**Standard-size steering servo for radio-controlled trucks**

**Who and why**
- Owners and kit makers of nitro-engined model trucks need a servo that turns the steering arm to the angle the receiver commands.
- It sells in kits and as a spare: 60,000 a year.
- It is a low-priced product, so cost matters a great deal.

**Performance at 6 V**
- Stall torque 0.59 N m (6 kg cm); lasting torque 0.2 N m.
- 375°/s unloaded; at most 7.8 W drawn at stall.
- 45° each way for pulses of 1 to 2 ms; at least 80° each way available.
- Survives being driven into its end stops at stall.
- Free play at the output no more than 1°.
- Takes the side pull of a stalled 10 mm arm.

**Must fit**
- An opening of 41 × 20.5 mm in a 3 mm tray. It is tipped in from above, lead end first.
- M3 screws on a 49.5 × 10 mm pattern.
- Output axis upright, 10.1 mm from the body's middle toward the lead end.
- Arms with the 25-tooth, 5.9 mm spline and a 2.6 mm tapping screw; at least 3.5 mm of spline free.
- Receiver: 4.8 to 6 V, three 0.64 mm square pins at 2.54 mm pitch, at least 200 mm of lead.

**Size and mass**
- At most 30 mm below the tray's top face and 17 mm above it.
- At most 45 g with lead.

**Environment and service**
- Fuel and oil mist, dust, damp and splashes; no immersion.
- Opens with a small cross-head screwdriver.

**The maker**
- A plastics moulder with small turning and hand assembly.
- Its finest gear hob is module 0.3.
- The closest band it holds on a moulded bore is about 0.065 mm.

# The design

**What the steering arm asks**

A stalled 10 mm arm pulls with 0.59 N m / 0.01 m = 59 N. That pull acts about halfway up the free spline, so the output needs two bearings well apart. The opening leaves under 18 mm between the side walls, which limits both the motor and the largest gear.

At 6 V, 7.8 W means 1.3 A. A bought brushed motor, 17 mm across and 17 mm long, stalls at that current with 3.7 mN m and runs at 16,000 rpm unloaded. To reach 375°/s (62.5 rpm) the reduction may be at most 256:1. To reach 0.59 N m with 3% lost in lead and bridge and 35% in the gears, it must be about 252:1. The window is narrow.

**252:1 in a 20 mm wide box**

One answer is a planetary train under the output. It needs four stages of about 4:1, so twelve planets at three a stage, and it leaves the space above the motor empty. Spur gears with every axis in a row fail on length: the centres alone add up to 3 × 9.15 + 11 = 38.5 mm, before the motor's radius and the last wheel's.

I fold the spur train back on itself. The motor stands upright at x = −10.05 mm, a centre pin at −0.9 and the output at 10.1. The first and third gears turn on the centre pin; the second turns on a short pin right above the motor. The meshes are 10:51, 9:43, 9:31 and 10:30, which multiply to 252. With three meshes, leaving out 9:31, only 73:1 remains.

The first mesh is module 0.3, the finest the shop can hob. The modules then grow with the load: 0.35, 0.45 and 0.55. The output wheel is 17.2 mm across its tips, about as wide as the cover allows.

**Teeth that survive a stall**

The last mesh carries 0.59 N m / 8.25 mm = 72 N. Over a 4.7 mm face that is 72 / (4.7 × 0.55) = 28 MPa, and a factor of about 3.3 for tooth form and notch makes it 93 MPa. Acetal yields at 65, so it fails there. Damp glass-filled nylon bears about 110. The last three gears are therefore PA6-GF30, with fully rounded roots. The first gear sees about 52 MPa and stays in acetal.

Metal gears would give more margin, but cutting them costs more than moulding at this price. Only the motor pinion is metal: brass, turned, broached and hobbed, because it must grip a 1.5 mm shaft. Nylon swells with damp, so the last two meshes get 0.06 mm of backlash against 0.05 in the others, and deeper pinion roots.

**Pins and bearings**

The centre pin spans 9.65 mm between deck and cover. With 72 N near its middle it bends with 72 × 9.65 / 4 = 174 N mm, which is over 500 MPa in a 1.5 mm pin, before the third mesh adds its share. Soft steel would bend, so both pins are hardened needle rollers. They press about 2 mm into the deck and push into sockets in the cover.

The output's bearings are 8.45 mm apart. The arm's pull, 12.85 mm above the lower one, loads the upper with 59 × 12.85 / 8.45 = 90 N. A plain 6 mm bush with a friction of 0.2 would lose 90 × 0.2 × 3 = 54 N mm, 9% of the torque, so I use two 6 × 10 mm ball bearings. Dust and splashes that pass the narrow gap round the shaft would reach the balls of an open upper bearing, so that one is sealed. It is 3 mm wide instead of 2.5, which takes 0.5 of the 1.7 mm of height to spare, and adds a little drag. The upper is pressed on the shaft and slips into the cover. The lower is pressed into the output wheel and slips over a hollow journal on the deck.

**Reading the angle past the play**

A potentiometer driven from an earlier gear would miss the play after it. Mine sits under the deck in line with the output, and its flatted shaft rises through the hollow journal into a slot in the output gear. Four crushed ribs there take up the play. It turns 220°, and the stops allow 190°.

A lug on the output gear meets two buttressed ribs in the cover. At a mean radius of 6.25 mm the force is 94 N, on a contact 1.9 × 1.9 mm: 26 MPa.

**A case in three pieces**

Motor, sensor and board load from below, and the gears from above. A two-piece case would need a separate deck between them, so the middle case carries the deck and is open at both ends. All three pieces are moulded in PBT-GF30, which resists fuel and hardly swells, so the gear centres hold. The two upper pieces have main walls of 1.1 to 1.2 mm, with 0.5° of draft.

The ears belong to the gear cover, which also holds the upper bearing, and the mould parts at their underside. Four 2 × 28 mm screws enter from the base, pass the middle case and reach 5.9 mm into the cover, where they form their threads. At 60,000 a year a steel mould for each plastic piece pays. The second gear's mould has three pin gates, for even filling.

**Tipping it into the tray**

The grommet's top is 3.7 mm above the base and has to go under the 3 mm tray, so the tray's upper edge meets the end wall 6.7 mm up. From there to a square heel is more than 41 mm. An even 0.8 mm bevel on the heel would bring it to √(40.55² + 5.9²) = 40.98 mm. That leaves 0.02 mm, less than a moulded length varies, so some servos would jam. The bevel is therefore 0.8 mm wide but 2.9 high, almost up to the seam. Even with the bottom cover 0.1 mm off in its lips that gives √(40.67² + 3.8²) = 40.85 mm.

**Board, wires and lead**

The board lies under the motor, located by its rear bush. It is clamped between ledges of the middle case and pads of the bottom cover. A ring on that cover backs the motor, so the soldered tags don't hold it. The sensor's three wires lie in a slack loop, so the board can be soldered outside the case. The three-core lead leaves through a nitrile rubber grommet that pinches it. Its plug is bought crimped on the lead.

**Order of assembly, and opening it again**

From below come the sensor and its screw, then the motor with its pinion. From above, the first gear slides 0.45 mm sideways under the short pin's post. Pins, second gear, output gear, third gear, upper bearing and gear cover follow. The board, bottom cover and screws close it from below.

For service, the four screws free both covers. The output and third gears lift out together, since the upper bearing overlaps the third gear, and then the second. The first gear comes out only after its pin is drawn.

**Check against the brief**

- Stall torque: 3.7 × 0.97 × 252 × 0.65 = 588 N mm, on target with nothing spare; to be tested, since the 65% is an estimate. Tooth strength at stall has a margin of only about a fifth, so the controller halves the drive in a lasting stall.
- Lasting torque 0.2 N m: about 0.44 A and 0.9 W of heat in the windings; to be tested for temperature.
- Speed: 16,000 / 252 gives 381°/s before the drag of the gears and the sealed bearing, which may use up that small margin, only 3.7 × 6 / 381 = 0.06 mN m at the motor; to be tested. If speed or stall torque falls short, it takes a more efficient motor, since the ratio only trades one for the other.
- Power: 6 V × 1.3 A = 7.8 W, with nothing spare for the motor's spread, so its order must cap the stall current at 1.3 A; to be tested, as is running from 4.8 V.
- Travel: 95° each way between stops, 90° in the controller, against 80°; met. The 45° for pulses of 1 to 2 ms is set in its program; to be tested.
- Stops: 26 MPa of contact pressure at stall; the ribs' strength, at stall and under a blow at full speed, is to be tested. In such a blow the rotor's momentum also loads the teeth beyond stall; how far must be worked out before release.
- Free play: missed. The teeth alone leave about 0.6°; pins and seats bring it to an estimated 1.35° as drawn, and nearer 2° in mid-tolerance. Closer moulded bores are beyond the shop. The sensor reads the output itself, so the mean angle holds, but the wheels can still shake. Reaming the gears' bores to 0.01 mm of play instead of 0.04 would save about 0.4°, most of it at the third gear. Only with every seat machined to its drawn size as well would that leave 1.35 − 0.4 = about 1°, with nothing spare, so I see no cheap cure and ask the buyer: will about 2°, and more in the loosest servos, do at this price? Release waits for that answer. The model has moulded bores, without the reaming.
- Side pull: 90 N at the upper bearing, and up to 72 × 1.2 / 8.45 = 10 N more from the gear teeth; to be tested for wear.
- Opening: 40.6 × 20.3 mm body in 41 × 20.5; met. Tipping in leaves 41 − 40.85 = 0.15 mm for the moulded length to vary, with the bottom cover off in its lips; to be tested.
- Mounting screws, output axis, spline and plug: 4.6 mm open holes on 49.5 × 10 mm, the axis at 10.1, 25 teeth 5.9 mm across with a 2.2 mm pilot hole, and sockets for 0.64 mm pins at 2.54 pitch; met, with 4 mm of spline free against 3.5.
- Lead: five turns of about 7 mm radius as packed, so over 220 mm against 200; met.
- Height: 26.7 mm below the tray's top face and 15.8 above, against 30 and 17; met.
- Mass: motor 14, case 14, gears and pins 3, board and sensor 2, screws and bearings 4, lead 3 = 40 g against 45; met by estimate.
- Environment: to be tested. The seams have lips but no gaskets, so this stays open: if splashes creep in, both seams must get one. Round the shaft there is a narrow gap, with the sealed upper bearing behind it.
- Service: four PH0 cross-recess screws open it; met, but for the drawn pin.
- Cost: not costed; moulds, bought parts and assembly must be added up before release.

design.py (build123d, millimetres) builds the pieces and their assembly, and ends with product, the parts list, where each made piece names the folder of its shop programs. Its other words: bodies: what moves as one, the first standing still; joins: how the copies of a body hold; joints: a tree, each at 0 in the pose drawn; stops: copies that meet at the end of a range; couples: gears, screws, belts and cables; cables: drawn only; order: each copy with the way it comes from, and how far; show: about six seconds of the product at work; part_of: the larger machine; yearly: how many are made in a year; spec: the ratings, loads, sizes and flows of such a product; drives: what moves each axis; tolerances: datums, sizes and fits that matter, by piece. Part 1 of 2:

FILE: design.py
"""Standard-size RC servo, 6 kg cm, with a plastic gear train."""

import math
from collections import namedtuple

from build123d import *


# Case. In its own frame, heights count from the base and x runs toward the output end.
CASE_L, CASE_W, CORNER_R = 40.6, 20.3, 1.2  # at the bottom seam
DRAFT = 0.5
WALL, COVER_WALL, FLOOR = 1.2, 1.1, 1
BOTTOM_SEAM, COVER_SEAM = 3, 23.5
LIP_H, LIP_T, LIP_PLAY, LIP_RIB_PITCH = 0.8, 0.7, 0.1, 28
NOTCH, NOTCH_H, NOTCH_R = 4.8, 1.4, 2.2  # corners of the base, for the screw heads
EDGE_R, SEAM_BREAK = 0.25, 0.12
HEEL, HEEL_H = 0.8, 2.9  # width and height of the base's bevel at the motor end, which lets the servo tip into its 41 x 20.5 opening
ROOT_R = 0.4  # inside corners

# Ears: standard servo mount, four open holes on 49.5 x 10.
EAR_L, EAR_W, EAR_T, EAR_Z, EAR_R = 54.4, 18.4, 2.4, 26.7, 1
MOUNT_X, MOUNT_Y, MOUNT_D, MOUNT_SLOT = 49.5, 10, 4.6, 2.7
RIB_W, RIB_H, RIB_FLAT_X, RIB_TIP_X = 1.7, 0.7, 22.5, 25.2

# Top of the gear cover.
SHOULDER_Z, SHOULDER_LOW, TOP_Z = 36.3, 33.3, 36.9
SHOULDER_X = (-2, 17.5)  # level between these
PANEL_X, PANEL_W = (-16.2, -2.5), 18.4
PANEL_FOOT_X, PANEL_FOOT_W = (-18.6, -2.3), 18.8
RECESS_X, RECESS_W, RECESS_DEPTH = (-15.5, -3.5), 16.8, 0.4
DIMPLE_X, DIMPLE_D, DIMPLE_DEPTH, PIP_D = -7.1, 3.4, 0.3, 1.2
PLATFORM_X, PLATFORM_W, PLATFORM_R = (-1.4, 18.2), 18.9, 1
TAB_X, TAB_R, GROOVE = -2.1, 1.9, 1
BOSS_FOOT_D, BOSS_TOP_D, BOSS_Z, SHAFT_HOLE = 13.2, 11.5, 38.3, 6.3

# Output spline: the 25-tooth servo standard, 5.9 across, for a 2.6 horn screw.
SPLINE_TEETH, SPLINE_D, SPLINE_ROOT, SPLINE_TOP = 25, 5.9, 5.3, 42.3
CROWN_D, CROWN_H = 3.9, 0.2
MOUTH_D, MOUTH_DEPTH = 2.8, 2
PILOT_D, PILOT_DEPTH = 2.2, 8

# Gear train, 252 : 1. Involute teeth with fully rounded roots; tips are diameters, and thickness is the pinion's on its pitch circle
# In the last two meshes both gears swell with damp, so these have more backlash, and deeper roots in their pinions for the wheels' tips.
TIP_ROOM = 0.25  # between tip and root, in modules
Mesh = namedtuple("Mesh", "module pinion wheel centres pinion_tip wheel_tip thickness backlash pinion_room", defaults=[TIP_ROOM])
OUTPUT_X, OUTPUT_CENTRES, PIN_CENTRES = 10.1, 11, 9.15
MESH_1 = Mesh(0.3, 10, 51, PIN_CENTRES, 3.84, 15.66, 0.56, 0.05)
MESH_2 = Mesh(0.35, 9, 43, PIN_CENTRES, 4.15, 15.55, 0.73, 0.05)
MESH_3 = Mesh(0.45, 9, 31, PIN_CENTRES, 5.25, 14.8, 0.8, 0.06, 0.3)
MESH_4 = Mesh(0.55, 10, 30, OUTPUT_CENTRES, 6.7, 17.2, 0.91, 0.06, 0.35)
PRESSURE_ANGLE = 20
CENTRE_X = OUTPUT_X - OUTPUT_CENTRES
MOTOR_X = CENTRE_X - PIN_CENTRES
TRAVEL = 95  # each side of neutral

# Fits of moulded faces. What runs is formed on ground core pins; what slips has play; what grips has ribs that crush
RUN_PLAY, FIT_PLAY, SEAT_PLAY = 0.04, 0.1, 0.02  # on the diameter
BORE_BAND = [-0.03, 0.035]  # under and over, of the bores that run
PIN_BAND, BUSH_BAND, SEAT_BAND = [-0.01, 0.055], [-0.02, 0.055], [-0.02, 0.075]  # of the seats for the pins, the motor's bush and the upper bearing
JOURNAL_BAND, RING_BAND = [-0.07, 0.01], [-0.03, 0.065]  # of the lower bearing's journal, and of its socket in the output gear
CENTRE_ZONE, AXIS_ZONE = 0.1, 0.12  # across; the long pin's axis lies within the first, the other seats' within the second
THRUST_PLAY, END_PLAY = 0.05, 0.1  # under each gear, and over each stack
CRUSH, CRUSH_RIB_R = 0.04, 0.3  # how far a rib is crushed, and its radius
LEAD_IN, SMALL_LEAD_IN = 0.3, 0.2

# Levels of the train, each from bottom to top. Wheels pass each other 0.4 apart or more, twice their end float
# At stall meshes 2, 3 and 4 carry 9, 31 and 72 N. With the notch (VDI 2736) the roots see 52 MPa in acetal, which yields at 65,
# and up to 93 MPa in glass-filled nylon, which bears 110 when damp. The rated torque asks a third of that.
PINION_Z = (22.1, 24.1)
WHEEL_1_Z, PINION_1_TOP = (22.7, 23.8), 26.05
WHEEL_2_Z = (24.3, 25.9)
WHEEL_3_Z, PINION_3_Z = (31.4, 34.1), 26.3
WHEEL_4_Z = (26.2, 31)
WEB, GATES = 1.2, 3
DISH_D, DISH_DEPTH = 9, 0.3  # under the first gear, for the pin's boss and the gates
DRUM_D, SHROUD_D, SHROUD_TOP = 9.4, 5.4, 31  # of the second gear: over the bridge, and under its pinion's teeth
DRUM_GATE_RING, DIMPLE_2_D, DIMPLE_2_DEPTH = 9.4, 1.4, 0.3  # its gates are sunk
THRUST_HUB_D, WELL_D, HUB_3_D, RIM_3_D, RECESS_3 = 2.5, 4.6, 7, 10.4, 1.6  # of the third gear
RIM_4_D, COLLAR_4_D, WEB_4_TOP = 12.2, 6.8, 30  # of the output gear
LUG_W, LUG_R, LUG_TOP = 3, 7.2, 33.4

# Gear pins (needle rollers, DIN 5402-3, never over their length) and the output's two ball bearings (MR106, the upper one sealed and wider)
PIN_D, LONG_PIN, SHORT_PIN, LONG_PIN_Z, SHORT_PIN_Z = 1.5, 13.8, 9.8, 21, 25.7
PIN_PRESS, PIN_ROOM = 0.015, 0.25  # tight in the deck; room over the tips in the cover
GEAR_BORE, PIN_BOSS_D, LONG_BOSS_D = PIN_D + RUN_PLAY, 3.2, 4
BEARING_BORE, BEARING_D, BEARING_W, LOWER_BEARING_W, BEARING_Z, LOWER_BEARING_Z = 6, 10, 3, 2.5, 34.4, WHEEL_4_Z[0]
INNER_RING_D, OUTER_RING_BORE, BALLS, BALL_D, BALL_CIRCLE = 7.2, 8.8, 10, 1.2, 8
SEAT_TOP, SEAT_RIBS = BEARING_Z + BEARING_W + END_PLAY, 12
RING_PRESS = 0.03  # of the lower bearing in the output gear

# Inside of the gear cover
STEP_Z, CEILING_Z, ATTIC_W = 32.3, 35.2, 16.6
ATTIC_X, CEILING_X = (-17.6, 18.8), (-15.7, 16.9)
STOP_R, STOP_L, STOP_T, STOP_Z = 5.3, 4, 1.4, 31.5
BUTTRESS_R, BUTTRESS_L = 5.9, 3.3  # it ends clear of the third gear's tips

# Deck of the middle case
DECK_Z = 22.4
DECK_RIB_T, DECK_RIB_H = 0.9, 1.2
JOURNAL_D, JOURNAL_FOOT_D, JOURNAL_TOP = BEARING_BORE - SEAT_PLAY, 7, LOWER_BEARING_Z + LOWER_BEARING_W
BRIDGE_D, CHAMBER_D, CHAMBER_TOP, BRIDGE_TOP, POST_TOP = 6.3, 4.3, 24.5, 25.6, 27.8
GEAR_ROOM, SLIDE_IN = 0.25, 0.45  # round the tips of the first gear, and its way in under the bridge
POCKET_Z, POCKET_T, POCKET_ARC, POCKET_PLAY = 12, 0.9, 100, 0.1
POCKET_RIBS, POCKET_RIB_R, POCKET_RIB_Z = 4, 0.5, 13
PEG_D, PEG_H = 1.4, 0.8
FENCE_L, FENCE_T, FENCE_Z, FENCE_RIB_PITCH = 6, 1, 16.4, 4.6
ARM_W, CLAMP_PAD_W = 1.2, 4.6  # of the potentiometer's seat

# Screws, thread-forming for plastics
SCREW_D, SCREW_PITCH, SCREW_PILOT, SCREW_CLEAR = 2, 0.6, 1.7, 2.3
SCREW_L, HEAD_D, HEAD_H = 28, 3.4, 1.3
SCREW_X, SCREW_Y = 35.8, 15.4  # pattern
SCREW_BOSS_R, COVER_BOSS_R = 2, 1.9
CORED_UNDER_TOP = 2.6  # the cover's pilot holes end this far under its shoulder
POT_SCREW_X, POT_SCREW_L, POT_WASHER_D, POT_WASHER_T, POT_BOSS_D = 2.9, 5, 6.2, 0.4, 4.2
POT_NIP = 0.1  # the boss is this much short, so that the washer clamps the potentiometer against its pad

# Board
BOARD_X, BOARD_W, BOARD_T, BOARD_Z = (-18, 17.4), 16, 0.8, 2.6
BOARD_NOTCH_X, BOARD_TONGUE_W, BOARD_R = 15.6, 10.6, 0.6
BOARD_TOP = BOARD_Z + BOARD_T
LEDGE_X, LEDGE_Y, LEDGE_T = (-4, OUTPUT_X), 7, 0.8  # ribs of the middle case on which it is seated, and their inner edge
PAD_W, PAD_GAP, CRUSH_PIP_D = 1.4, 0.2, 0.8  # the bottom cover stays this far under board and motor, but for pips that crush
TAIL = 0.8  # of the motor's tags under the board
TAG_HOLE, POT_WIRE_HOLE, ANCHOR_HOLE = 1.5, 0.8, 0.6
POT_PAD_X = 11.6
WIRE_PAD_X, WIRE_PAD_L, WIRE_PAD_PITCH = 15.4, 2.4, 1.5  # the lead's strands lie straight on long pads, each anchored by a plated hole

# Motor
MOTOR_D, MOTOR_L, MOTOR_CAP, SHAFT_D = 17, 17, 1.5, 1.5
MOTOR_BUSH_D, MOTOR_BUSH_H, CAN_T = 5, 1, 0.6
ARMATURE_D, ARMATURE_Z = 11.4, (-10.5, -3)
MOTOR_HOLE_D, MOTOR_HOLE_PITCH = 1.6, 10
TAG_W, TAG_T, TAG_PITCH = 1.2, 0.3, 12
MOTOR_GAP = 0.2  # over the board; it takes up the motor's length when the tags are soldered
MOTOR_FACE = BOARD_TOP + MOTOR_GAP + MOTOR_L
PINION_BORE, PINION_CHAMFER = SHAFT_D - 0.02, 0.2  # broached to H7, a press fit on the h6 shaft
REST_D, REST_BORE = 4.8, 2.4  # ring of the bottom cover under the rear bush

# Potentiometer
POT_W, POT_H, POT_FACE, POT_ANGLE = 10, 4.3, 19.3, 220
POT_BUSH_D, POT_BUSH_H = 4.5, 1.8
POT_SHAFT_D, POT_FLATS, POT_SHAFT_TOP = 3, 1.8, 31.7
SLOT_TOP, SLOT_RIB_PITCH = 32.2, 1.4  # of the output gear's slot for this shaft
TERMINAL_R, TERMINAL_END, TERMINAL_PITCH, TERMINAL_W, TERMINAL_T = 5.7, 6, 2.5, 0.8, 0.3  # solder lugs, from its axis and its face
POT_WIRE_D, POT_WIRE_BEND, POT_LOOP_X = 0.7, 2.2, 7  # its wires lie in a loop, so that the board is soldered outside the case

# Lead and grommet.
WIRE_D = 1.2
NECK_W, NECK_H, SQUEEZE = 5.6, 2.4, 0.1  # the rubber is squeezed so far at the case and at the ribbon, 25% in all
LEAD_Z, SLOT_W, SLOT_H = BOARD_Z - WIRE_D / 2, 3 * WIRE_D, WIRE_D - 2 * SQUEEZE
PINCH, PINCH_R = 0.15, 0.5  # two ribs in the slot, under the case's wall, bite so much deeper into the ribbon
FLANGE_W, FLANGE_H, FLANGE_T, INNER_FLANGE_RISE, NOSE_L = 7.4, 3.4, 1, 0.8, 2
# The coil at each half turn: x and y of its axis, its radius, and the heading of its axis.
COIL = [(32, 1, 7, -55), (37.5, -7.5, 7, -60), (39, -13.5, 7, -75), (39, -17.5, 7, -95),
        (38, -23.5, 7, -110), (33.5, -29, 7, -125), (31, -31.5, 7, -130), (27, -35.5, 7, -135),
        (27.5, -36, 7, -135), (22.5, -40, 7.5, -145), (15, -41.5, 7.5, -155)]

# Plug: three-way servo standard, for 0.64 square pins at 2.54 pitch.
PLUG_L, PLUG_W, PLUG_T, PLUG_CHAMFER = 14.6, 7.8, 2.6, 0.45
PLUG_COLLAR_L, PLUG_COLLAR_W, PLUG_COLLAR_T = 5.2, 8.4, 3.1
PLUG_PITCH, PLUG_PIN, PLUG_MOUTH, PLUG_PIP_D = 2.54, 0.64, 1.5, 0.8
CAVITY, PLUG_NOSE = 1.7, 0.8
CONTACT_W, CONTACT_BOX, CONTACT_L, CRIMP_L, STRIP = 1.6, 5, 12, 3, 0.15
LATCH_L, LATCH_W, BARB = 3.3, 1.2, 0.55
PLUG_AT, PLUG_HEADING, PLUG_TILT = (19, -47), -71, 20

UP = (Align.CENTER, Align.CENTER, Align.MIN)
DOWN = (Align.CENTER, Align.CENTER, Align.MAX)


def lean(height):
    """How far a drafted wall leans in over that height."""
    return height * math.tan(math.radians(DRAFT))


SEAM_INSET = lean(COVER_SEAM - BOTTOM_SEAM)
EAR_INSET = SEAM_INSET - lean(EAR_Z - COVER_SEAM)  # the cover is widest at its ears
DECK_UNDER = DECK_Z - WALL
WAIST_Z = (BOTTOM_SEAM + COVER_SEAM) / 2  # where the screw holes are narrowest
SCREWS = [(i * SCREW_X / 2, j * SCREW_Y / 2) for i in (-1, 1) for j in (-1, 1)]


def level(z):
    return Plane.XY.offset(z)


def polar(r, angle):
    return (r * math.cos(angle), r * math.sin(angle))


def outline(inset):
    """The plan of the case, that far inside the bottom seam."""
    with BuildSketch() as plan:
        RectangleRounded(CASE_L - 2 * inset, CASE_W - 2 * inset, CORNER_R - inset)
    return plan.sketch


def room(inset, boss_r):
    """The plan of a room inside the walls, less the four screw bosses."""
    with BuildSketch() as plan:
        Rectangle(CASE_L - 2 * inset, CASE_W - 2 * inset)
        with GridLocations(CASE_L, CASE_W, 2, 2):
            RectangleRounded(CASE_L - SCREW_X + 2 * boss_r, CASE_W - SCREW_Y + 2 * boss_r, boss_r, mode=Mode.SUBTRACT)
    return plan.sketch


def span(ends, width, radius=0):
    """A rectangle on the centre line, between two values of x."""
    with BuildSketch() as plan:
        with Locations((sum(ends) / 2, 0)):
            Rectangle(ends[1] - ends[0], width)
        if radius:
            fillet(plan.vertices(), radius)
    return plan.sketch


def involute(angle):
    return math.tan(angle) - angle


def teeth(module, count, tip, root, thickness, turn):
    """Involute teeth between two radii, with fully rounded roots; one tooth lies on +x, or that many pitches on."""
    alpha, pitch = math.radians(PRESSURE_ANGLE), 2 * math.pi / count
    base, foot = module * count / 2 * math.cos(alpha), root

    def roll(r):
        return math.acos(min(base / r, 1))

    def half_angle(r):
        return thickness / (module * count) + involute(alpha) - involute(roll(r))

    # The foot of the flank is where the root's arc runs into it without a corner.
    for _ in range(30):
        gap = pitch / 2 - half_angle(foot)
        foot = (foot + root / (math.cos(gap) - math.sin(gap) * math.tan((math.pi / 2 - gap - roll(foot)) / 2))) / 2

    radii = [foot + (tip - foot) * (k / 6) ** 1.5 for k in range(7)]
    edges = []
    for k in range(count):
        middle = (k + turn) * pitch
        rising = [Vector(polar(r, middle - half_angle(r))) for r in radii]
        falling = [Vector(polar(r, middle + half_angle(r))) for r in reversed(radii)]
        edges += [
            Edge.make_spline(rising),
            Edge.make_three_point_arc(rising[-1], polar(tip, middle), falling[0]),
            Edge.make_spline(falling),
            Edge.make_three_point_arc(falling[-1], polar(root, middle + pitch / 2), polar(foot, middle + pitch - half_angle(foot))),
        ]
    return Face(Wire(edges))


def pinion_of(mesh):
    root = mesh.centres - mesh.wheel_tip / 2 - mesh.pinion_room * mesh.module
    return teeth(mesh.module, mesh.pinion, mesh.pinion_tip / 2, root, mesh.thickness, 0)


def wheel_of(mesh, turn=0):
    """Its teeth take what the pinion's and the backlash leave of the pitch, at these centres."""
    alpha, span_d = math.radians(PRESSURE_ANGLE), mesh.module * (mesh.pinion + mesh.wheel)
    working = math.acos(span_d * math.cos(alpha) / (2 * mesh.centres))
    thickness = math.pi * mesh.module + span_d * (involute(working) - involute(alpha)) - mesh.thickness - mesh.backlash
    root = mesh.centres - mesh.pinion_tip / 2 - TIP_ROOM * mesh.module
    return teeth(mesh.module, mesh.wheel, mesh.wheel_tip / 2, root, thickness, turn)


def ring_groove(inner_d, outer_d, mouth, floor):
    """The section of a drafted groove that cores a wheel, from its face to its web."""
    with BuildSketch(Plane.XZ) as groove:
        corners = [(inner_d / 2, mouth), (inner_d / 2 + 0.1, floor), (outer_d / 2 - 0.1, floor), (outer_d / 2, mouth)]
        Polygon(*(corners if floor < mouth else corners[::-1]), align=None)
        fillet(groove.vertices().filter_by_position(Axis.Y, floor, floor), ROOT_R)
    return groove.sketch


def crush_rib(length, radius=CRUSH_RIB_R):
    """A round rib along z, pointed at its far end"""
    point = min(2 * radius, length / 2)
    with BuildPart() as rib:
        Cylinder(radius, length - point, align=UP)
        with Locations((0, 0, length - point)):
            Cone(radius, radius / 3, point, align=UP)
    return rib.part


def pin_socket(d, depth):
    """A plain blind bore from z = 0 upward, with its lead-in"""
    with BuildPart() as socket:
        Cylinder(d / 2, depth, align=UP)
        Cone(d / 2 + SMALL_LEAD_IN, d / 2, SMALL_LEAD_IN, align=UP)
    return socket.part


def ear_plate():
    """Both ears with their open holes and blended edges."""
    with BuildPart() as ears:
        with BuildSketch(level(EAR_Z)):
            RectangleRounded(EAR_L, EAR_W, EAR_R)
            with GridLocations(MOUNT_X, MOUNT_Y, 2, 2):
                Circle(MOUNT_D / 2, mode=Mode.SUBTRACT)
            with GridLocations(EAR_L, MOUNT_Y, 2, 2):
                Rectangle(EAR_L - MOUNT_X, MOUNT_SLOT, mode=Mode.SUBTRACT)
        extrude(amount=EAR_T, taper=DRAFT)
        fillet(ears.faces().sort_by(Axis.Z)[-1].edges(), EDGE_R)
    return ears.part


def lower_room():
    """The drafted room under the deck"""
    inward = lean(DECK_UNDER - BOTTOM_SEAM)
    with BuildPart() as space:
        loft([level(BOTTOM_SEAM) * room(WALL, SCREW_BOSS_R), level(DECK_UNDER) * room(WALL + inward, SCREW_BOSS_R + inward)], ruled=True)
        fillet(space.edges().group_by(Axis.Z)[-1], ROOT_R)
    return space.part


def attic():
    """The top of the gear room, between the screw bosses and under the sloping ends"""
    inward = lean(STEP_Z - COVER_SEAM)
    with BuildPart() as space:
        loft([level(STEP_Z) * span(ATTIC_X, ATTIC_W), level(CEILING_Z) * span(CEILING_X, ATTIC_W - 0.2)], ruled=True)
        fillet(space.edges().group_by(Axis.Z)[-1], ROOT_R)
        extrude(level(STEP_Z) * room(SEAM_INSET + COVER_WALL + inward, COVER_BOSS_R + inward + 0.1), CEILING_Z - STEP_Z, mode=Mode.INTERSECT)
    return space.part


def make_gear_cover():
    end, ear_top = CASE_L / 2 - SEAM_INSET, EAR_Z + EAR_T
    seat_r = (BEARING_D + SEAT_PLAY) / 2
    with BuildPart() as cover:
        # Body, drafted both ways from the ears, with its shoulder falling toward both ends.
        extrude(level(EAR_Z) * outline(EAR_INSET), TOP_Z - EAR_Z, taper=DRAFT)
        extrude(level(EAR_Z) * outline(EAR_INSET), COVER_SEAM - EAR_Z, taper=DRAFT)
        with BuildSketch(Plane.XZ):
            Polygon((-end - 0.1, SHOULDER_LOW), (SHOULDER_X[0], SHOULDER_Z), (SHOULDER_X[1], SHOULDER_Z),
                    (end + 0.1, SHOULDER_LOW), (end + 0.1, BOSS_Z), (-end - 0.1, BOSS_Z), align=None)
        extrude(amount=CASE_W, both=True, mode=Mode.SUBTRACT)
        fillet(cover.edges().filter_by(lambda edge: edge.bounding_box().min.Z > SHOULDER_LOW), EDGE_R)

        # Bevelled panel with its recess, its dimple and the tab over the centre pin.
        loft([level(SHOULDER_LOW - 0.2) * span(PANEL_FOOT_X, PANEL_FOOT_W), level(TOP_Z) * span(PANEL_X, PANEL_W)], ruled=True)
        with Locations((TAB_X, 0, TOP_Z)):
            Cylinder(TAB_R, TOP_Z - CEILING_Z, align=DOWN)
        fillet(cover.edges().filter_by(lambda edge: edge.bounding_box().max.Z > TOP_Z - 0.01 and edge.center().X < PANEL_X[1] - 1), EDGE_R)
        extrude(level(TOP_Z) * span(RECESS_X, RECESS_W), -RECESS_DEPTH, mode=Mode.SUBTRACT)
        with BuildSketch(level(TOP_Z - RECESS_DEPTH)):
            with Locations((DIMPLE_X, 0)):
                Circle(DIMPLE_D / 2)
                Circle(PIP_D / 2, mode=Mode.SUBTRACT)
        extrude(amount=-DIMPLE_DEPTH, mode=Mode.SUBTRACT)

        # Platform and the boss round the shaft.
        with BuildSketch(level(CEILING_Z)):
            add(span(PLATFORM_X, PLATFORM_W, PLATFORM_R))
            with Locations((TAB_X, 0)):
                Circle(TAB_R + GROOVE, mode=Mode.SUBTRACT)
        extrude(amount=TOP_Z - CEILING_Z)
        fillet(cover.faces().group_by(Axis.Z)[-1].sort_by(Axis.X)[-1].edges(), EDGE_R)
        with Locations((OUTPUT_X, 0, TOP_Z)):
            Cone(BOSS_FOOT_D / 2, BOSS_TOP_D / 2, BOSS_Z - TOP_Z, align=UP)
        fillet(cover.edges().group_by(Axis.Z)[-1], EDGE_R)

        # Ears and their ribs.
        add(ear_plate())
        with BuildSketch(Plane.XZ):
            Polygon((-RIB_TIP_X, ear_top), (RIB_TIP_X, ear_top), (RIB_FLAT_X, ear_top + RIB_H), (-RIB_FLAT_X, ear_top + RIB_H), align=None)
        extrude(amount=RIB_W / 2, both=True)

        # Gear room, narrower under the ceiling
        extrude(level(COVER_SEAM) * room(SEAM_INSET + COVER_WALL, COVER_BOSS_R), STEP_Z - COVER_SEAM, taper=DRAFT, mode=Mode.SUBTRACT)
        add(attic(), mode=Mode.SUBTRACT)

        # Two buttressed ribs stop the output gear's lug, with 94 N at stall
        for r, size in ((STOP_R, (STOP_L, STOP_T)), (BUTTRESS_R, (STOP_T, BUTTRESS_L))):
            with BuildSketch(level(STOP_Z)):
                with Locations(Location((OUTPUT_X, 0), TRAVEL)):
                    with Locations((r, LUG_W / 2 + lean(LUG_TOP - STOP_Z))):
                        Rectangle(*size, align=(Align.MIN, Align.MIN))
                mirror(about=Plane.XZ)
            extrude(amount=CEILING_Z - STOP_Z, dir=(0, 0, 1), taper=-DRAFT)

        # Seat in which the upper bearing's outer ring slips, relieved over the inner ring
        with Locations((OUTPUT_X, 0, BEARING_Z)):
            Cylinder(seat_r + COVER_WALL, CEILING_Z - BEARING_Z, align=UP)
            Cylinder(seat_r, SEAT_TOP - BEARING_Z, align=UP, mode=Mode.SUBTRACT)
            Cone(seat_r + LEAD_IN, seat_r, LEAD_IN, align=UP, mode=Mode.SUBTRACT)
        with Locations((OUTPUT_X, 0, SEAT_TOP)):
            Cylinder(OUTER_RING_BORE / 2, END_PLAY, align=UP, mode=Mode.SUBTRACT)
            Cylinder(SHAFT_HOLE / 2, BOSS_Z - SEAT_TOP, align=UP, mode=Mode.SUBTRACT)

        # Sockets in which the gear pins are a push fit; the long pin's boss reaches down into the third gear
        for x, boss_d, thrust_z, pin_top in ((CENTRE_X, LONG_BOSS_D, WHEEL_3_Z[1] - RECESS_3, LONG_PIN_Z + LONG_PIN),
                                             (MOTOR_X, PIN_BOSS_D, WHEEL_3_Z[1], SHORT_PIN_Z + SHORT_PIN)):
            mouth = thrust_z + END_PLAY
            with Locations((x, 0, mouth)):
                Cone(boss_d / 2, boss_d / 2 + lean(CEILING_Z - mouth), CEILING_Z - mouth, align=UP)
                add(pin_socket(PIN_D, pin_top + PIN_ROOM - mouth), mode=Mode.SUBTRACT)

        # Pilot holes for the case screws
        for x, y in SCREWS:
            depth = (SHOULDER_Z if x > 0 else SHOULDER_LOW + 1) - CORED_UNDER_TOP - COVER_SEAM
            with Locations((x, y, COVER_SEAM)):
                Cone(SCREW_PILOT / 2, SCREW_PILOT / 2 - lean(depth), depth, align=UP, mode=Mode.SUBTRACT)
                Cone(SCREW_D / 2 + 0.1, SCREW_PILOT / 2 - 0.05, LEAD_IN, align=UP, mode=Mode.SUBTRACT)
    return cover.part


def make_middle_case():
    lip_inset, lip_r = SEAM_INSET + COVER_WALL + LIP_PLAY, COVER_BOSS_R + LIP_PLAY
    pocket_r = MOTOR_D / 2 + POCKET_PLAY
    with BuildPart() as case:
        extrude(level(BOTTOM_SEAM) * outline(0), COVER_SEAM - BOTTOM_SEAM, taper=DRAFT)
        chamfer(case.edges().group_by(Axis.Z)[0] + case.edges().group_by(Axis.Z)[-1], SEAM_BREAK)

        # Lip for the gear cover, sunken deck and the room under it
        extrude(level(COVER_SEAM) * room(lip_inset, lip_r), LIP_H)
        chamfer(case.edges().group_by(Axis.Z)[-1], SMALL_LEAD_IN)
        extrude(level(COVER_SEAM + LIP_H) * room(lip_inset + LIP_T, lip_r + LIP_T), DECK_Z - COVER_SEAM - LIP_H, taper=DRAFT, mode=Mode.SUBTRACT)
        add(lower_room(), mode=Mode.SUBTRACT)

        # Ribs on the lip centre the gear cover, and hold it until it is screwed
        rib_inset = lip_inset - LIP_PLAY - CRUSH + CRUSH_RIB_R
        with Locations((0, 0, COVER_SEAM)):
            with GridLocations(LIP_RIB_PITCH, CASE_W - 2 * rib_inset, 2, 2):
                add(crush_rib(LIP_H))
            with GridLocations(CASE_L - 2 * rib_inset, 0, 2, 1):
                add(crush_rib(LIP_H))

        # Bridge over the motor pinion, open toward the first gear, with the post for the short pin
        with BuildSketch(level(DECK_Z)):
            with Locations((MOTOR_X, 0)):
                Circle(BRIDGE_D / 2)
            with Locations((CENTRE_X, 0)):
                Circle(MESH_1.wheel_tip / 2 + GEAR_ROOM, mode=Mode.SUBTRACT)
        extrude(amount=BRIDGE_TOP - DECK_Z)
        with Locations((MOTOR_X, 0, CHAMBER_TOP)):
            Cylinder(PIN_BOSS_D / 2, POST_TOP - CHAMBER_TOP, align=UP)

        # Seat of the motor: a ring, a cross rib and two pegs that keep it from turning
        with BuildSketch(level(MOTOR_FACE)):
            with Locations((MOTOR_X, 0)):
                Circle(MOTOR_BUSH_D / 2 + WALL)
                SlotCenterToCenter(MOTOR_HOLE_PITCH + 3, PEG_D + 0.4, rotation=90)
        extrude(amount=DECK_UNDER - MOTOR_FACE)
        with Locations(*[(MOTOR_X, j * MOTOR_HOLE_PITCH / 2, MOTOR_FACE) for j in (-1, 1)]):
            Cone(PEG_D / 2 - 0.15, PEG_D / 2, PEG_H, align=DOWN)
        with Locations((MOTOR_X, 0, MOTOR_FACE)):
            Cylinder((MOTOR_BUSH_D + SEAT_PLAY) / 2, MOTOR_BUSH_H + 2 * END_PLAY, align=UP, mode=Mode.SUBTRACT)
            Cone(MOTOR_BUSH_D / 2 + LEAD_IN, MOTOR_BUSH_D / 2, LEAD_IN, align=UP, mode=Mode.SUBTRACT)
            Cylinder(CHAMBER_D / 2, CHAMBER_TOP - MOTOR_FACE, align=UP, mode=Mode.SUBTRACT)

        # Curved wall of the motor pocket, and four ribs between which the can is pressed
        with BuildSketch(Plane.XZ.shift_origin((MOTOR_X, 0, 0)).rotated((0, 0, -POCKET_ARC / 2))):
            slope = lean(DECK_UNDER - POCKET_Z)
            Polygon((pocket_r + slope + LEAD_IN, POCKET_Z), (pocket_r + slope + POCKET_T, POCKET_Z), (pocket_r + 2 * slope + POCKET_T, DECK_UNDER),
                    (pocket_r, DECK_UNDER), (pocket_r + slope, POCKET_Z + 2 * LEAD_IN), align=None)
        revolve(axis=Axis((MOTOR_X, 0, 0), (0, 0, 1)), revolution_arc=POCKET_ARC)
        with Locations(Location((MOTOR_X, 0, DECK_UNDER), (180, 0, 0))):
            with PolarLocations(MOTOR_D / 2 - CRUSH + POCKET_RIB_R, POCKET_RIBS):
                add(crush_rib(DECK_UNDER - POCKET_RIB_Z, POCKET_RIB_R))

        # Ledges that seat the board; two of them tie the pocket's wall to the sides
        ledge_h = DECK_UNDER - BOARD_TOP
        with BuildSketch(level(DECK_UNDER)):
            ledge_l = (CASE_W - WALL) / 2 - LEDGE_Y + lean(ledge_h)
            with Locations(*[(x, j * (CASE_W - WALL - ledge_l) / 2) for x in LEDGE_X for j in (-1, 1)]):
                Rectangle(LEDGE_T + 2 * lean(ledge_h), ledge_l)
        extrude(amount=-ledge_h, taper=DRAFT)

        # Bosses into which the gear pins are pressed; the long pin's floor stands on the pocket's wall
        thrust_z = WHEEL_1_Z[0] + DISH_DEPTH - THRUST_PLAY
        with Locations((CENTRE_X, 0, MOTOR_FACE)):
            Cylinder(LONG_BOSS_D / 2, thrust_z - MOTOR_FACE, align=UP)
        for x, mouth, floor in ((CENTRE_X, thrust_z, LONG_PIN_Z), (MOTOR_X, POST_TOP, SHORT_PIN_Z)):
            with Locations(Location((x, 0, mouth), (180, 0, 0))):
                add(pin_socket(PIN_D - PIN_PRESS, mouth - floor), mode=Mode.SUBTRACT)

        # Ribbed, hollow journal on which the lower bearing slips down to a shoulder, scalloped for the first gear's way in
        with BuildSketch(level(DECK_Z)):
            with Locations((OUTPUT_X, 0)):
                Rectangle(DECK_RIB_T, CASE_W - 2 * lip_inset - LIP_T)
            add(span((OUTPUT_X, CASE_L / 2 - lip_inset - LIP_T / 2), DECK_RIB_T))
        extrude(amount=DECK_RIB_H)
        with Locations((OUTPUT_X, 0, DECK_Z)):
            Cone(JOURNAL_FOOT_D / 2 + lean(LOWER_BEARING_Z - DECK_Z), JOURNAL_FOOT_D / 2, LOWER_BEARING_Z - DECK_Z, align=UP)
            Cylinder(JOURNAL_D / 2, JOURNAL_TOP - DECK_Z, align=UP)
        chamfer(case.edges().group_by(Axis.Z)[-1], LEAD_IN)
        with BuildSketch(level(DECK_Z)):
            with Locations((CENTRE_X + SLIDE_IN, 0)):
                Circle(MESH_1.wheel_tip / 2 + END_PLAY)
            add(span((CENTRE_X + LONG_BOSS_D, OUTPUT_X), JOURNAL_FOOT_D), mode=Mode.INTERSECT)
        extrude(amount=JOURNAL_TOP - DECK_Z, taper=-DRAFT, mode=Mode.SUBTRACT)

        # Seat of the potentiometer: a ring with arms to all four edges, and a pad over all that the washer presses
        with BuildSketch(level(DECK_UNDER)):
            with Locations((OUTPUT_X, 0)):
                Circle(POT_BUSH_D / 2 + 1)
                Rectangle(POT_W, ARM_W)
                Rectangle(ARM_W, POT_W + FENCE_T)
            add(span((POT_SCREW_X + POT_BOSS_D / 4, OUTPUT_X), CLAMP_PAD_W))
        extrude(amount=POT_FACE - DECK_UNDER, taper=DRAFT)
        with Locations((OUTPUT_X, 0, POT_FACE)):
            Cylinder((POT_BUSH_D + FIT_PLAY) / 2, DECK_UNDER - POT_FACE, align=UP, mode=Mode.SUBTRACT)
            Cone(POT_BUSH_D / 2 + LEAD_IN, POT_BUSH_D / 2, LEAD_IN, align=UP, mode=Mode.SUBTRACT)
        with Locations((OUTPUT_X, 0, DECK_UNDER)):
            bore_r = POT_SHAFT_D / 2 + 0.1
            Cone(bore_r + lean(JOURNAL_TOP - DECK_UNDER), bore_r, JOURNAL_TOP - DECK_UNDER, align=UP, mode=Mode.SUBTRACT)

        # Two fences, tied to the ledges, whose ribs grip its body so that it cannot turn, and the boss for its screw
        with BuildSketch(level(DECK_UNDER)):
            with Locations((OUTPUT_X, 0)):
                with GridLocations(0, POT_W + FENCE_T + FIT_PLAY, 1, 2):
                    Rectangle(FENCE_L, FENCE_T)
                with GridLocations(0, POT_W / 2 + FENCE_T + LEDGE_Y, 1, 2):
                    Rectangle(LEDGE_T, LEDGE_Y - POT_W / 2)
        extrude(amount=FENCE_Z - DECK_UNDER, taper=DRAFT)
        with Locations(Location((OUTPUT_X, 0, DECK_UNDER), (180, 0, 0))):
            with GridLocations(FENCE_RIB_PITCH, POT_W + 2 * (CRUSH_RIB_R - CRUSH), 2, 2):
                add(crush_rib(DECK_UNDER - FENCE_Z))
        boss_h = DECK_UNDER - POT_FACE + POT_H - POT_NIP
        with Locations((POT_SCREW_X, 0, DECK_UNDER - boss_h)):
            Cone(POT_BOSS_D / 2, POT_BOSS_D / 2 + lean(boss_h), boss_h, align=UP)
            Cylinder(SCREW_PILOT / 2, POT_SCREW_L + 0.6, align=UP, mode=Mode.SUBTRACT)
            Cone(SCREW_D / 2 + 0.1, SCREW_PILOT / 2, LEAD_IN, align=UP, mode=Mode.SUBTRACT)

        # Screw holes, drafted from both ends, and the top of the notch for the grommet
        with Locations(*[(x, y, WAIST_Z) for x, y in SCREWS]):
            narrow = SCREW_CLEAR / 2 - lean(WAIST_Z - BOTTOM_SEAM)
            Cone(narrow, SCREW_CLEAR / 2, COVER_SEAM - WAIST_Z, align=UP, mode=Mode.SUBTRACT)
            Cone(SCREW_CLEAR / 2, narrow, WAIST_Z - BOTTOM_SEAM, align=DOWN, mode=Mode.SUBTRACT)
        with Locations((CASE_L / 2, 0, LEAD_Z)):
            Box(4 * WALL, NECK_W, NECK_H, mode=Mode.SUBTRACT)
    return case.part


def make_bottom_cover():
    tray_w, pad_z = CASE_W - 2 * (WALL + LIP_PLAY + LIP_T), BOARD_Z - PAD_GAP
    with BuildPart() as base:
        extrude(level(BOTTOM_SEAM) * outline(0), -BOTTOM_SEAM, taper=DRAFT)
        with BuildSketch():
            with GridLocations(CASE_L, CASE_W, 2, 2):
                RectangleRounded(2 * NOTCH, 2 * NOTCH, NOTCH_R)
        extrude(amount=NOTCH_H, mode=Mode.SUBTRACT)
        fillet(base.faces().sort_by(Axis.Z)[0].edges(), EDGE_R)
        with BuildSketch(Plane.XZ):
            Polygon((-CASE_L / 2 - HEEL, 0), (HEEL - CASE_L / 2, 0), (-CASE_L / 2 - HEEL, 2 * HEEL_H), align=None)
        extrude(amount=CASE_W / 2, both=True, mode=Mode.SUBTRACT)

        # Tray, with its corners relieved for the board
        with BuildSketch(level(FLOOR)):
            Rectangle(CASE_L - 2 * (WALL + LIP_PLAY + LIP_T), tray_w)
            add(span((0, CASE_L / 2 - WALL), FLANGE_W + 0.4))
            with GridLocations(CASE_L, CASE_W, 2, 2):
                RectangleRounded(2 * (NOTCH + WALL), 2 * (NOTCH + WALL), NOTCH_R + WALL, mode=Mode.SUBTRACT)
        extrude(amount=BOTTOM_SEAM - FLOOR, mode=Mode.SUBTRACT)
        fillet(base.edges().filter_by_position(Axis.Z, FLOOR, FLOOR).filter_by(lambda edge: abs(edge.center().Y) > FLANGE_W / 2 + 1 or edge.center().X < 0), ROOT_R)
        with BuildSketch(level(pad_z)):
            Rectangle(2 * (BOARD_NOTCH_X + PAD_GAP), tray_w)
            Rectangle(CASE_L - 2 * (WALL + LIP_PLAY + LIP_T), BOARD_TONGUE_W + 2 * PAD_GAP)
        extrude(amount=BOTTOM_SEAM - pad_z, mode=Mode.SUBTRACT)

        # Pads under the ledges and a ring under the motor; their pips clamp the board and the motor's rear bush
        clamps = [(x, j * (LEDGE_Y + BOARD_W / 2) / 2) for x in LEDGE_X for j in (-1, 1)]
        with BuildSketch(level(FLOOR)):
            with Locations(*clamps):
                Rectangle(PAD_W, PAD_W)
            with Locations((MOTOR_X, 0)):
                Circle(REST_D / 2)
                Circle(REST_BORE / 2, mode=Mode.SUBTRACT)
        extrude(amount=pad_z - FLOOR)
        rests = [(MOTOR_X + spot.position.X, spot.position.Y) for spot in PolarLocations((REST_D + REST_BORE) / 4, 3)]
        with Locations(*[(x, y, pad_z) for x, y in clamps + rests]):
            Cone(CRUSH_PIP_D / 2, CRUSH_PIP_D / 4, PAD_GAP + CRUSH, align=UP)

        # Lips along both sides, parted at the ledges, and along the motor end
        lip_mid = WALL + LIP_PLAY + LIP_T / 2
        with BuildSketch(level(BOTTOM_SEAM)):
            with GridLocations(0, CASE_W - 2 * lip_mid, 1, 2):
                Rectangle(SCREW_X - 2 * SCREW_BOSS_R - 1, LIP_T)
            with Locations(*[(x, 0) for x in LEDGE_X]):
                Rectangle(PAD_W, CASE_W, mode=Mode.SUBTRACT)
            with Locations((lip_mid - CASE_L / 2, 0)):
                Rectangle(LIP_T, SCREW_Y - 2 * SCREW_BOSS_R - 1)
        extrude(amount=LIP_H)
        chamfer(base.edges().group_by(Axis.Z)[-1], SMALL_LEAD_IN)

        # Screw holes, the notch for the grommet and a seat for its inner flange
        with Locations(*[(x, y, NOTCH_H) for x, y in SCREWS]):
            Cylinder(SCREW_D / 2 + 0.1, BOTTOM_SEAM - NOTCH_H, align=UP, mode=Mode.SUBTRACT)
        with Locations((CASE_L / 2, 0, LEAD_Z)):
            Box(2 * WALL, NECK_W, NECK_H, mode=Mode.SUBTRACT)
        with Locations((CASE_L / 2 - WALL, 0, LEAD_Z)):
            Box(FLANGE_T + 2 * FIT_PLAY, FLANGE_W + 2 * FIT_PLAY, NECK_H, align=(Align.MAX, Align.CENTER, Align.CENTER), mode=Mode.SUBTRACT)
    return base.part


def make_motor_pinion():
    """Brass, pressed on the motor shaft"""
    height, tip = PINION_Z[1] - PINION_Z[0], MESH_1.pinion_tip / 2
    with BuildPart() as pinion:
        extrude(pinion_of(MESH_1), height)
        with BuildSketch(Plane.XZ):
            Polygon((tip - PINION_CHAMFER, height), (tip + PINION_CHAMFER, height - 2 * PINION_CHAMFER), (tip + PINION_CHAMFER, height), align=None)
        revolve(axis=Axis.Z, mode=Mode.SUBTRACT)
        Cylinder(PINION_BORE / 2, height, align=UP, mode=Mode.SUBTRACT)
    return pinion.part


def make_first_gear():
    """A thin wheel, dished underneath, with its pinion on top"""
    z0, z1 = WHEEL_1_Z
    with BuildPart() as gear:
        extrude(wheel_of(MESH_1), z1 - z0)
        extrude(level(z1 - z0) * pinion_of(MESH_2), PINION_1_TOP - z1)
        Cone(DISH_D / 2 + DISH_DEPTH, DISH_D / 2, DISH_DEPTH, align=UP, mode=Mode.SUBTRACT)
        Cylinder(GEAR_BORE / 2, PINION_1_TOP - z0, align=UP, mode=Mode.SUBTRACT)
    return gear.part


def make_second_gear():
    """Wheel, a hollow drum that covers the bridge, and a pinion whose teeth stand on a shroud"""
    z0, z1 = WHEEL_2_Z
    hollow, height = POST_TOP + THRUST_PLAY - z0, WHEEL_3_Z[1] - z0
    with BuildPart() as gear:
        extrude(wheel_of(MESH_2), z1 - z0)
        Cone(DRUM_D / 2, DRUM_D / 2 - 0.15, hollow + WEB, align=UP)
        fillet(gear.edges().group_by(Axis.Z)[-1], 0.6)
        Cylinder(SHROUD_D / 2, SHROUD_TOP - z0, align=UP)
        extrude(level(SHROUD_TOP - z0) * pinion_of(MESH_3), WHEEL_3_Z[1] - SHROUD_TOP)
        Cone(DRUM_D / 2 - WEB + 0.05, DRUM_D / 2 - WEB - 0.1, hollow, align=UP, mode=Mode.SUBTRACT)
        fillet(gear.edges().filter_by(GeomType.CIRCLE).filter_by(lambda edge: edge.is_closed and 0 < edge.center().Z <= hollow + 0.01), ROOT_R)
        with PolarLocations(DRUM_GATE_RING / 2, GATES, start_angle=180 / GATES):
            Cone(DIMPLE_2_D / 2 + 0.1, DIMPLE_2_D / 2, DIMPLE_2_DEPTH, align=UP, mode=Mode.SUBTRACT)
        with Locations((0, 0, hollow)):
            add(pin_socket(GEAR_BORE, height - hollow), mode=Mode.SUBTRACT)
    return gear.part


def make_third_gear():
    """A smooth thrust hub and a wide pinion, under a wheel that is cored from above and has a well for the cover's boss"""
    z0 = PINION_1_TOP + THRUST_PLAY
    hub, under, height = PINION_3_Z - z0, WHEEL_3_Z[0] - z0, WHEEL_3_Z[1] - z0
    with BuildPart() as gear:
        Cylinder(THRUST_HUB_D / 2, hub, align=UP)
        extrude(level(hub) * pinion_of(MESH_4), under - hub)
        extrude(level(under) * wheel_of(MESH_3), height - under)
        revolve(ring_groove(HUB_3_D, RIM_3_D, height, height - RECESS_3), Axis.Z, mode=Mode.SUBTRACT)
        with Locations((0, 0, height)):
            Cone(WELL_D / 2 - 0.1, WELL_D / 2, RECESS_3, align=DOWN, mode=Mode.SUBTRACT)
        add(pin_socket(GEAR_BORE, height), mode=Mode.SUBTRACT)
    return gear.part


def make_output_gear():
    """Wheel, stop lug, shaft and spline in one; heights as in the case."""
    z0, z1 = WHEEL_4_Z
    socket_top = JOURNAL_TOP + 2 * END_PLAY
    seat_r, spline_z = (BEARING_BORE - FIT_PLAY) / 2, SEAT_TOP + SMALL_LEAD_IN
    with BuildPart() as gear:
        # Wheel, cored from above, and a shaft with a ribbed seat for the upper bearing
        extrude(level(z0) * wheel_of(MESH_4, turn=0.5), z1 - z0)
        with BuildSketch(Plane.XZ):
            Polygon((0, z1), (COLLAR_4_D / 2, z1), (COLLAR_4_D / 2, BEARING_Z),
                    (seat_r, BEARING_Z), (seat_r, SEAT_TOP), (seat_r - 0.05, spline_z), (0, spline_z), align=None)
        revolve(axis=Axis.Z)
        with Locations((0, 0, BEARING_Z)):
            with PolarLocations(BEARING_BORE / 2 + CRUSH - CRUSH_RIB_R, SEAT_RIBS):
                add(crush_rib(SEAT_TOP - BEARING_Z))
        revolve(ring_groove(COLLAR_4_D, RIM_4_D, z1, WEB_4_TOP), Axis.Z, mode=Mode.SUBTRACT)

        # Stop lug
        extrude(level(WEB_4_TOP) * span((seat_r, LUG_R), LUG_W), LUG_TOP - WEB_4_TOP)

        # Spline with rounded teeth, chamfered, with a crown round the screw hole.
        half_pitch, flank_r = math.pi / SPLINE_TEETH, (SPLINE_D + SPLINE_ROOT) / 4
        with BuildSketch(level(spline_z)):
            with BuildLine():
                for k, d in enumerate((SPLINE_D, SPLINE_ROOT) * SPLINE_TEETH):
                    ThreePointArc(polar(flank_r, (k - 0.5) * half_pitch), polar(d / 2, k * half_pitch), polar(flank_r, (k + 0.5) * half_pitch))
            make_face()
        extrude(amount=SPLINE_TOP - spline_z)
        with BuildSketch(Plane.XZ):
            Polygon((SPLINE_ROOT / 2 - 0.1, SPLINE_TOP), (SPLINE_D / 2 + 0.1, SPLINE_TOP - LEAD_IN), (SPLINE_D / 2 + 0.1, SPLINE_TOP), align=None)
        revolve(axis=Axis.Z, mode=Mode.SUBTRACT)
        with Locations((0, 0, SPLINE_TOP)):
            Cone(CROWN_D / 2 + CROWN_H, CROWN_D / 2, CROWN_H, align=UP)
        with Locations((0, 0, SPLINE_TOP + CROWN_H)):
            Cylinder(MOUTH_D / 2, MOUTH_DEPTH, align=DOWN, mode=Mode.SUBTRACT)
            Cone(PILOT_D / 2 - lean(PILOT_DEPTH), PILOT_D / 2, PILOT_DEPTH, align=DOWN, mode=Mode.SUBTRACT)

        # Socket into which the lower bearing's outer ring is pressed, relieved over the inner ring
        socket_r = (BEARING_D - RING_PRESS) / 2
        with Locations((0, 0, LOWER_BEARING_Z)):
            Cylinder(socket_r, LOWER_BEARING_W, align=UP, mode=Mode.SUBTRACT)
            Cone(socket_r + LEAD_IN, socket_r, LEAD_IN, align=UP, mode=Mode.SUBTRACT)
            Cylinder(OUTER_RING_BORE / 2, socket_top - LOWER_BEARING_Z, align=UP, mode=Mode.SUBTRACT)

        # Slot whose four ribs drive the potentiometer without play
        with BuildSketch(level(socket_top)):
            Circle(POT_SHAFT_D / 2 + FIT_PLAY)
            Rectangle(2 * POT_SHAFT_D, POT_FLATS + 2 * FIT_PLAY, mode=Mode.INTERSECT)
        extrude(amount=SLOT_TOP - socket_top, taper=DRAFT, mode=Mode.SUBTRACT)
        with Locations(Location((0, 0, SLOT_TOP), (180, 0, 0))):
            with GridLocations(SLOT_RIB_PITCH, POT_FLATS + 2 * (CRUSH_RIB_R - CRUSH), 2, 2):
                add(crush_rib(SLOT_TOP - socket_top))
    return gear.part


def make_grommet():
    """Strain relief; x = 0 is the outside of the end wall"""
    with BuildPart() as grommet:
        with BuildSketch(Plane.YZ):
            Rectangle(NECK_W, NECK_H + 2 * SQUEEZE)
        extrude(amount=-WALL)
        with BuildSketch(Plane.YZ.offset(-WALL)):
            with Locations((0, INNER_FLANGE_RISE / 2)):
                RectangleRounded(FLANGE_W, NECK_H + INNER_FLANGE_RISE, 0.5)
        extrude(amount=-FLANGE_T)
        with BuildSketch(Plane.YZ):
            RectangleRounded(FLANGE_W, FLANGE_H, 0.8)
        extrude(amount=FLANGE_T)
        with BuildSketch(Plane.YZ.offset(FLANGE_T)):
            RectangleRounded(NECK_W + 0.6, NECK_H + 0.6, 1.2)
        extrude(amount=NOSE_L, taper=8)
        with BuildSketch(Plane.YZ):
            SlotOverall(SLOT_W, SLOT_H)
        extrude(amount=FLANGE_T + NOSE_L, both=True, mode=Mode.SUBTRACT)
        with BuildSketch(Plane.XZ):
            with Locations(*[(-WALL / 2, j * (SLOT_H / 2 - PINCH + PINCH_R)) for j in (-1, 1)]):
                Circle(PINCH_R)
            Rectangle(2 * WALL, NECK_H, mode=Mode.INTERSECT)
        extrude(amount=SLOT_W / 2 + SQUEEZE, both=True)
    return grommet.part


def board_holes():
    """x, y and diameter of the board's plated holes, by what is soldered into them."""
    return {
        "motor": [(MOTOR_X, j * TAG_PITCH / 2, TAG_HOLE) for j in (1, -1)],
        "potentiometer": [(POT_PAD_X, j * TERMINAL_PITCH, POT_WIRE_HOLE) for j in (1, 0, -1)],
        "lead": [(WIRE_PAD_X, j * WIRE_PAD_PITCH, ANCHOR_HOLE) for j in (1, 0, -1)],
    }


def board_plan():
    """Notched for the screw bosses, with a hole by which the motor's rear bush pilots it."""
    with BuildSketch() as plan:
        Rectangle(2 * BOARD_NOTCH_X, BOARD_W)
        add(span(BOARD_X, BOARD_TONGUE_W))
        fillet(plan.vertices(), BOARD_R)
        with Locations((MOTOR_X, 0)):
            Circle(MOTOR_BUSH_D / 2 + FIT_PLAY, mode=Mode.SUBTRACT)
    return plan.sketch


def make_board():
    """The bare board for controller, regulator and motor bridge, with its plated holes"""
    with BuildPart() as board:
        extrude(board_plan(), BOARD_T)
        for holes in board_holes().values():
            for x, y, d in holes:
                with Locations((x, y)):
                    Cylinder(d / 2, BOARD_T, align=UP, mode=Mode.SUBTRACT)
    return board.part

def make_motor():
    """Can, two magnets, end cap, bushes and tags; z = 0 is the front face"""
    can_h = MOTOR_L - MOTOR_CAP
    with BuildPart() as motor:
        Cylinder(MOTOR_D / 2, can_h, align=DOWN)
        fillet(motor.edges().group_by(Axis.Z)[-1], 0.6)
        Cylinder(MOTOR_D / 2 - CAN_T, MOTOR_L, align=DOWN)
        with Locations((0, 0, -CAN_T)):
            Cylinder(MOTOR_D / 2 - CAN_T - 0.1, can_h - CAN_T, align=DOWN, mode=Mode.SUBTRACT)
        with BuildSketch(level(ARMATURE_Z[1] + 1)):
            Circle(MOTOR_D / 2 - CAN_T)
            Circle(ARMATURE_D / 2 + 0.3, mode=Mode.SUBTRACT)
            Rectangle(5, MOTOR_D, mode=Mode.SUBTRACT)
        extrude(amount=ARMATURE_Z[0] - ARMATURE_Z[1] - 2)
        Cylinder(MOTOR_BUSH_D / 2, MOTOR_BUSH_H, align=UP)
        with Locations((0, 0, -MOTOR_L)):
            Cylinder(MOTOR_BUSH_D / 2, MOTOR_BUSH_H, align=DOWN)
            with GridLocations(0, TAG_PITCH, 1, 2):
                Box(TAG_W, TAG_T, MOTOR_GAP + BOARD_T + TAIL, align=DOWN)
        with Locations((0, 0, MOTOR_BUSH_H)):
            Cylinder(SHAFT_D / 2 + 0.02, MOTOR_L + MOTOR_BUSH_H + 0.5, align=DOWN, mode=Mode.SUBTRACT)
        with GridLocations(0, MOTOR_HOLE_PITCH, 1, 2):
            Cylinder(MOTOR_HOLE_D / 2, CAN_T, align=DOWN, mode=Mode.SUBTRACT)
    return motor.part


def make_motor_rotor():
    """Shaft, three-pole armature with its windings, and commutator"""
    z0, z1 = ARMATURE_Z
    with BuildPart() as rotor:
        with Locations((0, 0, -MOTOR_L - 0.4)):
            Cylinder(SHAFT_D / 2, MOTOR_L + 0.4 + PINION_Z[1] - MOTOR_FACE, align=UP)
        chamfer(rotor.edges().group_by(Axis.Z)[-1], 0.15)
        with BuildSketch(level(z0)):
            Circle(ARMATURE_D / 2)
            with PolarLocations(ARMATURE_D / 2, 3):
                Rectangle(ARMATURE_D / 2, 1.4, mode=Mode.SUBTRACT)
        extrude(amount=z1 - z0)
        with Locations((0, 0, (z0 + z1) / 2)):
            with PolarLocations(ARMATURE_D / 4, 3, start_angle=60):
                Box(3, 4, z1 - z0 + 2.6)
        with Locations((0, 0, -CAN_T - END_PLAY)):
            Cylinder(1.6, MOTOR_L - MOTOR_CAP - CAN_T - 2 * END_PLAY, align=DOWN)
    return rotor.part


def make_potentiometer():
    """Square body, bush and three solder lugs; z = 0 is its mounting face"""
    root_z = 0.8 - POT_H
    with BuildPart() as pot:
        with BuildSketch():
            RectangleRounded(POT_W, POT_W, 0.8)
        extrude(amount=-POT_H)
        Cylinder(POT_BUSH_D / 2, POT_BUSH_H, align=UP)
        with GridLocations(POT_W - 2.4, POT_W - 2.4, 2, 2):
            Cylinder(0.8, 0.4, align=UP)
        with Locations((0, 0, POT_BUSH_H)):
            Cylinder(POT_SHAFT_D / 2 + 0.025, POT_BUSH_H + POT_H - 1, align=DOWN, mode=Mode.SUBTRACT)
        for j in (-1, 0, 1):
            with BuildSketch(Plane.XZ.offset(j * TERMINAL_PITCH)):
                with BuildLine():
                    FilletPolyline((POT_W / 2 - 0.5, root_z), (TERMINAL_R, root_z), (TERMINAL_R, -TERMINAL_END), radius=0.5)
                trace(line_width=TERMINAL_T)
            extrude(amount=TERMINAL_W / 2, both=True)
    return pot.part


def make_potentiometer_shaft():
    """With two flats for the output gear"""
    with BuildPart() as shaft:
        with Locations((0, 0, 1.05 - POT_H)):
            Cylinder(POT_SHAFT_D / 2, POT_SHAFT_TOP - POT_FACE + POT_H - 1.05, align=UP)
        chamfer(shaft.edges().group_by(Axis.Z)[-1], LEAD_IN)
        with Locations((0, 0, JOURNAL_TOP - 0.5 - POT_FACE)):
            with GridLocations(0, POT_FLATS + POT_SHAFT_D, 1, 2):
                Box(POT_SHAFT_D, POT_SHAFT_D, POT_SHAFT_TOP, align=UP, mode=Mode.SUBTRACT)
    return shaft.part


def make_inner_ring(width):
    """Of a ball bearing"""
    with BuildPart() as ring:
        Cylinder(INNER_RING_D / 2, width, align=UP)
        Cylinder(BEARING_BORE / 2, width, align=UP, mode=Mode.SUBTRACT)
        chamfer(ring.edges().filter_by(GeomType.CIRCLE), 0.1)
        with Locations((0, 0, width / 2)):
            Torus(BALL_CIRCLE / 2, BALL_D / 2 + 0.02, mode=Mode.SUBTRACT)
    return ring.part


def make_outer_ring(width, sealed=False):
    """Of a ball bearing, with its balls, their cage and any seals"""
    with BuildPart() as ring:
        Cylinder(BEARING_D / 2, width, align=UP)
        Cylinder(OUTER_RING_BORE / 2, width, align=UP, mode=Mode.SUBTRACT)
        chamfer(ring.edges().filter_by(GeomType.CIRCLE), 0.1)
        with Locations((0, 0, width / 2)):
            with PolarLocations(BALL_CIRCLE / 2, BALLS, start_angle=180 / BALLS):
                Sphere(BALL_D / 2)
            Torus(BALL_CIRCLE / 2, 0.2)
        if sealed:
            for z in (0.15, width - 0.35):
                with BuildSketch(level(z)):
                    Circle(OUTER_RING_BORE / 2 + 0.1)
                    Circle(INNER_RING_D / 2 + 0.02, mode=Mode.SUBTRACT)
                extrude(amount=0.2)
    return ring.part


def make_pin(length):
    with BuildPart() as pin:
        Cylinder(PIN_D / 2, length, align=UP)
        chamfer(pin.edges().filter_by(GeomType.CIRCLE), 0.15)
    return pin.part


def make_screw(length, washer_d=0):
    """Small pan head with a cross recess, on a captive washer if one is given"""
    with BuildPart() as screw:
        Cylinder(HEAD_D / 2, HEAD_H, align=UP)
        fillet(screw.edges().group_by(Axis.Z)[-1], 0.7)
        if washer_d:
            Cylinder(washer_d / 2, POT_WASHER_T, align=UP)
        Cylinder(SCREW_D / 2, length, align=DOWN)
        chamfer(screw.edges().group_by(Axis.Z)[0], LEAD_IN)
        for plane in (Plane.XZ, Plane.YZ):
            with BuildSketch(plane):
                Polygon((-0.95, HEAD_H), (-0.3, 0.2), (0.3, 0.2), (0.95, HEAD_H), align=None)
            extrude(amount=0.22, both=True, mode=Mode.SUBTRACT)
    return screw.part


def make_plug():
    """Housing with its rear collar; x = 0 is where the wires enter."""
    barb_x = PLUG_L - PLUG_NOSE - CONTACT_BOX - 0.05
    with BuildPart() as plug:
        Box(PLUG_L, PLUG_W, PLUG_T, align=(Align.MIN, Align.CENTER, Align.CENTER))
        chamfer(plug.edges().filter_by(Axis.X).group_by(Axis.Z)[-1], PLUG_CHAMFER)
        chamfer(plug.faces().sort_by(Axis.X)[-1].edges(), 0.2)
        Box(PLUG_COLLAR_L, PLUG_COLLAR_W, PLUG_COLLAR_T, align=(Align.MIN, Align.CENTER, Align.CENTER))
        with Locations((PLUG_COLLAR_L * 0.6, 0, PLUG_COLLAR_T / 2)):
            Cylinder(PLUG_PIP_D / 2, 0.1, align=DOWN, mode=Mode.SUBTRACT)
        with BuildSketch(Plane.YZ.offset(PLUG_L)):
            with GridLocations(PLUG_PITCH, 0, 3, 1):
                Rectangle(PLUG_MOUTH, PLUG_MOUTH)
        extrude(amount=-0.4, taper=35, mode=Mode.SUBTRACT)

        # Cavities, and a latch under each
        with GridLocations(0, PLUG_PITCH, 1, 3):
            Box(PLUG_L - PLUG_NOSE, CAVITY, CAVITY, align=(Align.MIN, Align.CENTER, Align.CENTER), mode=Mode.SUBTRACT)
            Box(PLUG_L, PLUG_PIN + 0.25, PLUG_PIN + 0.25, align=(Align.MIN, Align.CENTER, Align.CENTER), mode=Mode.SUBTRACT)
        for j in (-1, 0, 1):
            with Locations((barb_x - LATCH_L, j * PLUG_PITCH, 0)):
                Box(LATCH_L + 1.5, CAVITY, PLUG_T, align=(Align.MIN, Align.CENTER, Align.MAX), mode=Mode.SUBTRACT)
            with BuildSketch(Plane.XZ.offset(j * PLUG_PITCH)):
                Polygon((barb_x - LATCH_L, -PLUG_T / 2), (barb_x, -PLUG_T / 2), (barb_x, BARB - CAVITY / 2),
                        (barb_x - 0.6, BARB - CAVITY / 2), (barb_x - 1.8, -CAVITY / 2), (barb_x - LATCH_L, -CAVITY / 2), align=None)
            extrude(amount=LATCH_W / 2, both=True)
    return plug.part


def make_contact():
    """Socket box, neck and crimp barrel; x = 0 is its front"""
    back = (Align.MAX, Align.CENTER, Align.CENTER)
    with BuildPart() as contact:
        Box(CONTACT_BOX, CONTACT_W, CONTACT_W, align=back)
        Box(CONTACT_BOX, PLUG_PIN, PLUG_PIN, align=back, mode=Mode.SUBTRACT)
        with Locations((0, 0, CONTACT_W / 2)):
            Box(CONTACT_L, CONTACT_W / 2, STRIP, align=(Align.MAX, Align.CENTER, Align.MAX))
        with BuildSketch(Plane.YZ.offset(-CONTACT_L)):
            RectangleRounded(CONTACT_W, CONTACT_W, 0.4)
            Circle(WIRE_D / 2 + 0.05, mode=Mode.SUBTRACT)
        extrude(amount=CRIMP_L)
    return contact.part


CASE = Rot(0, 0, 90)  # the servo stands with its output end toward +y
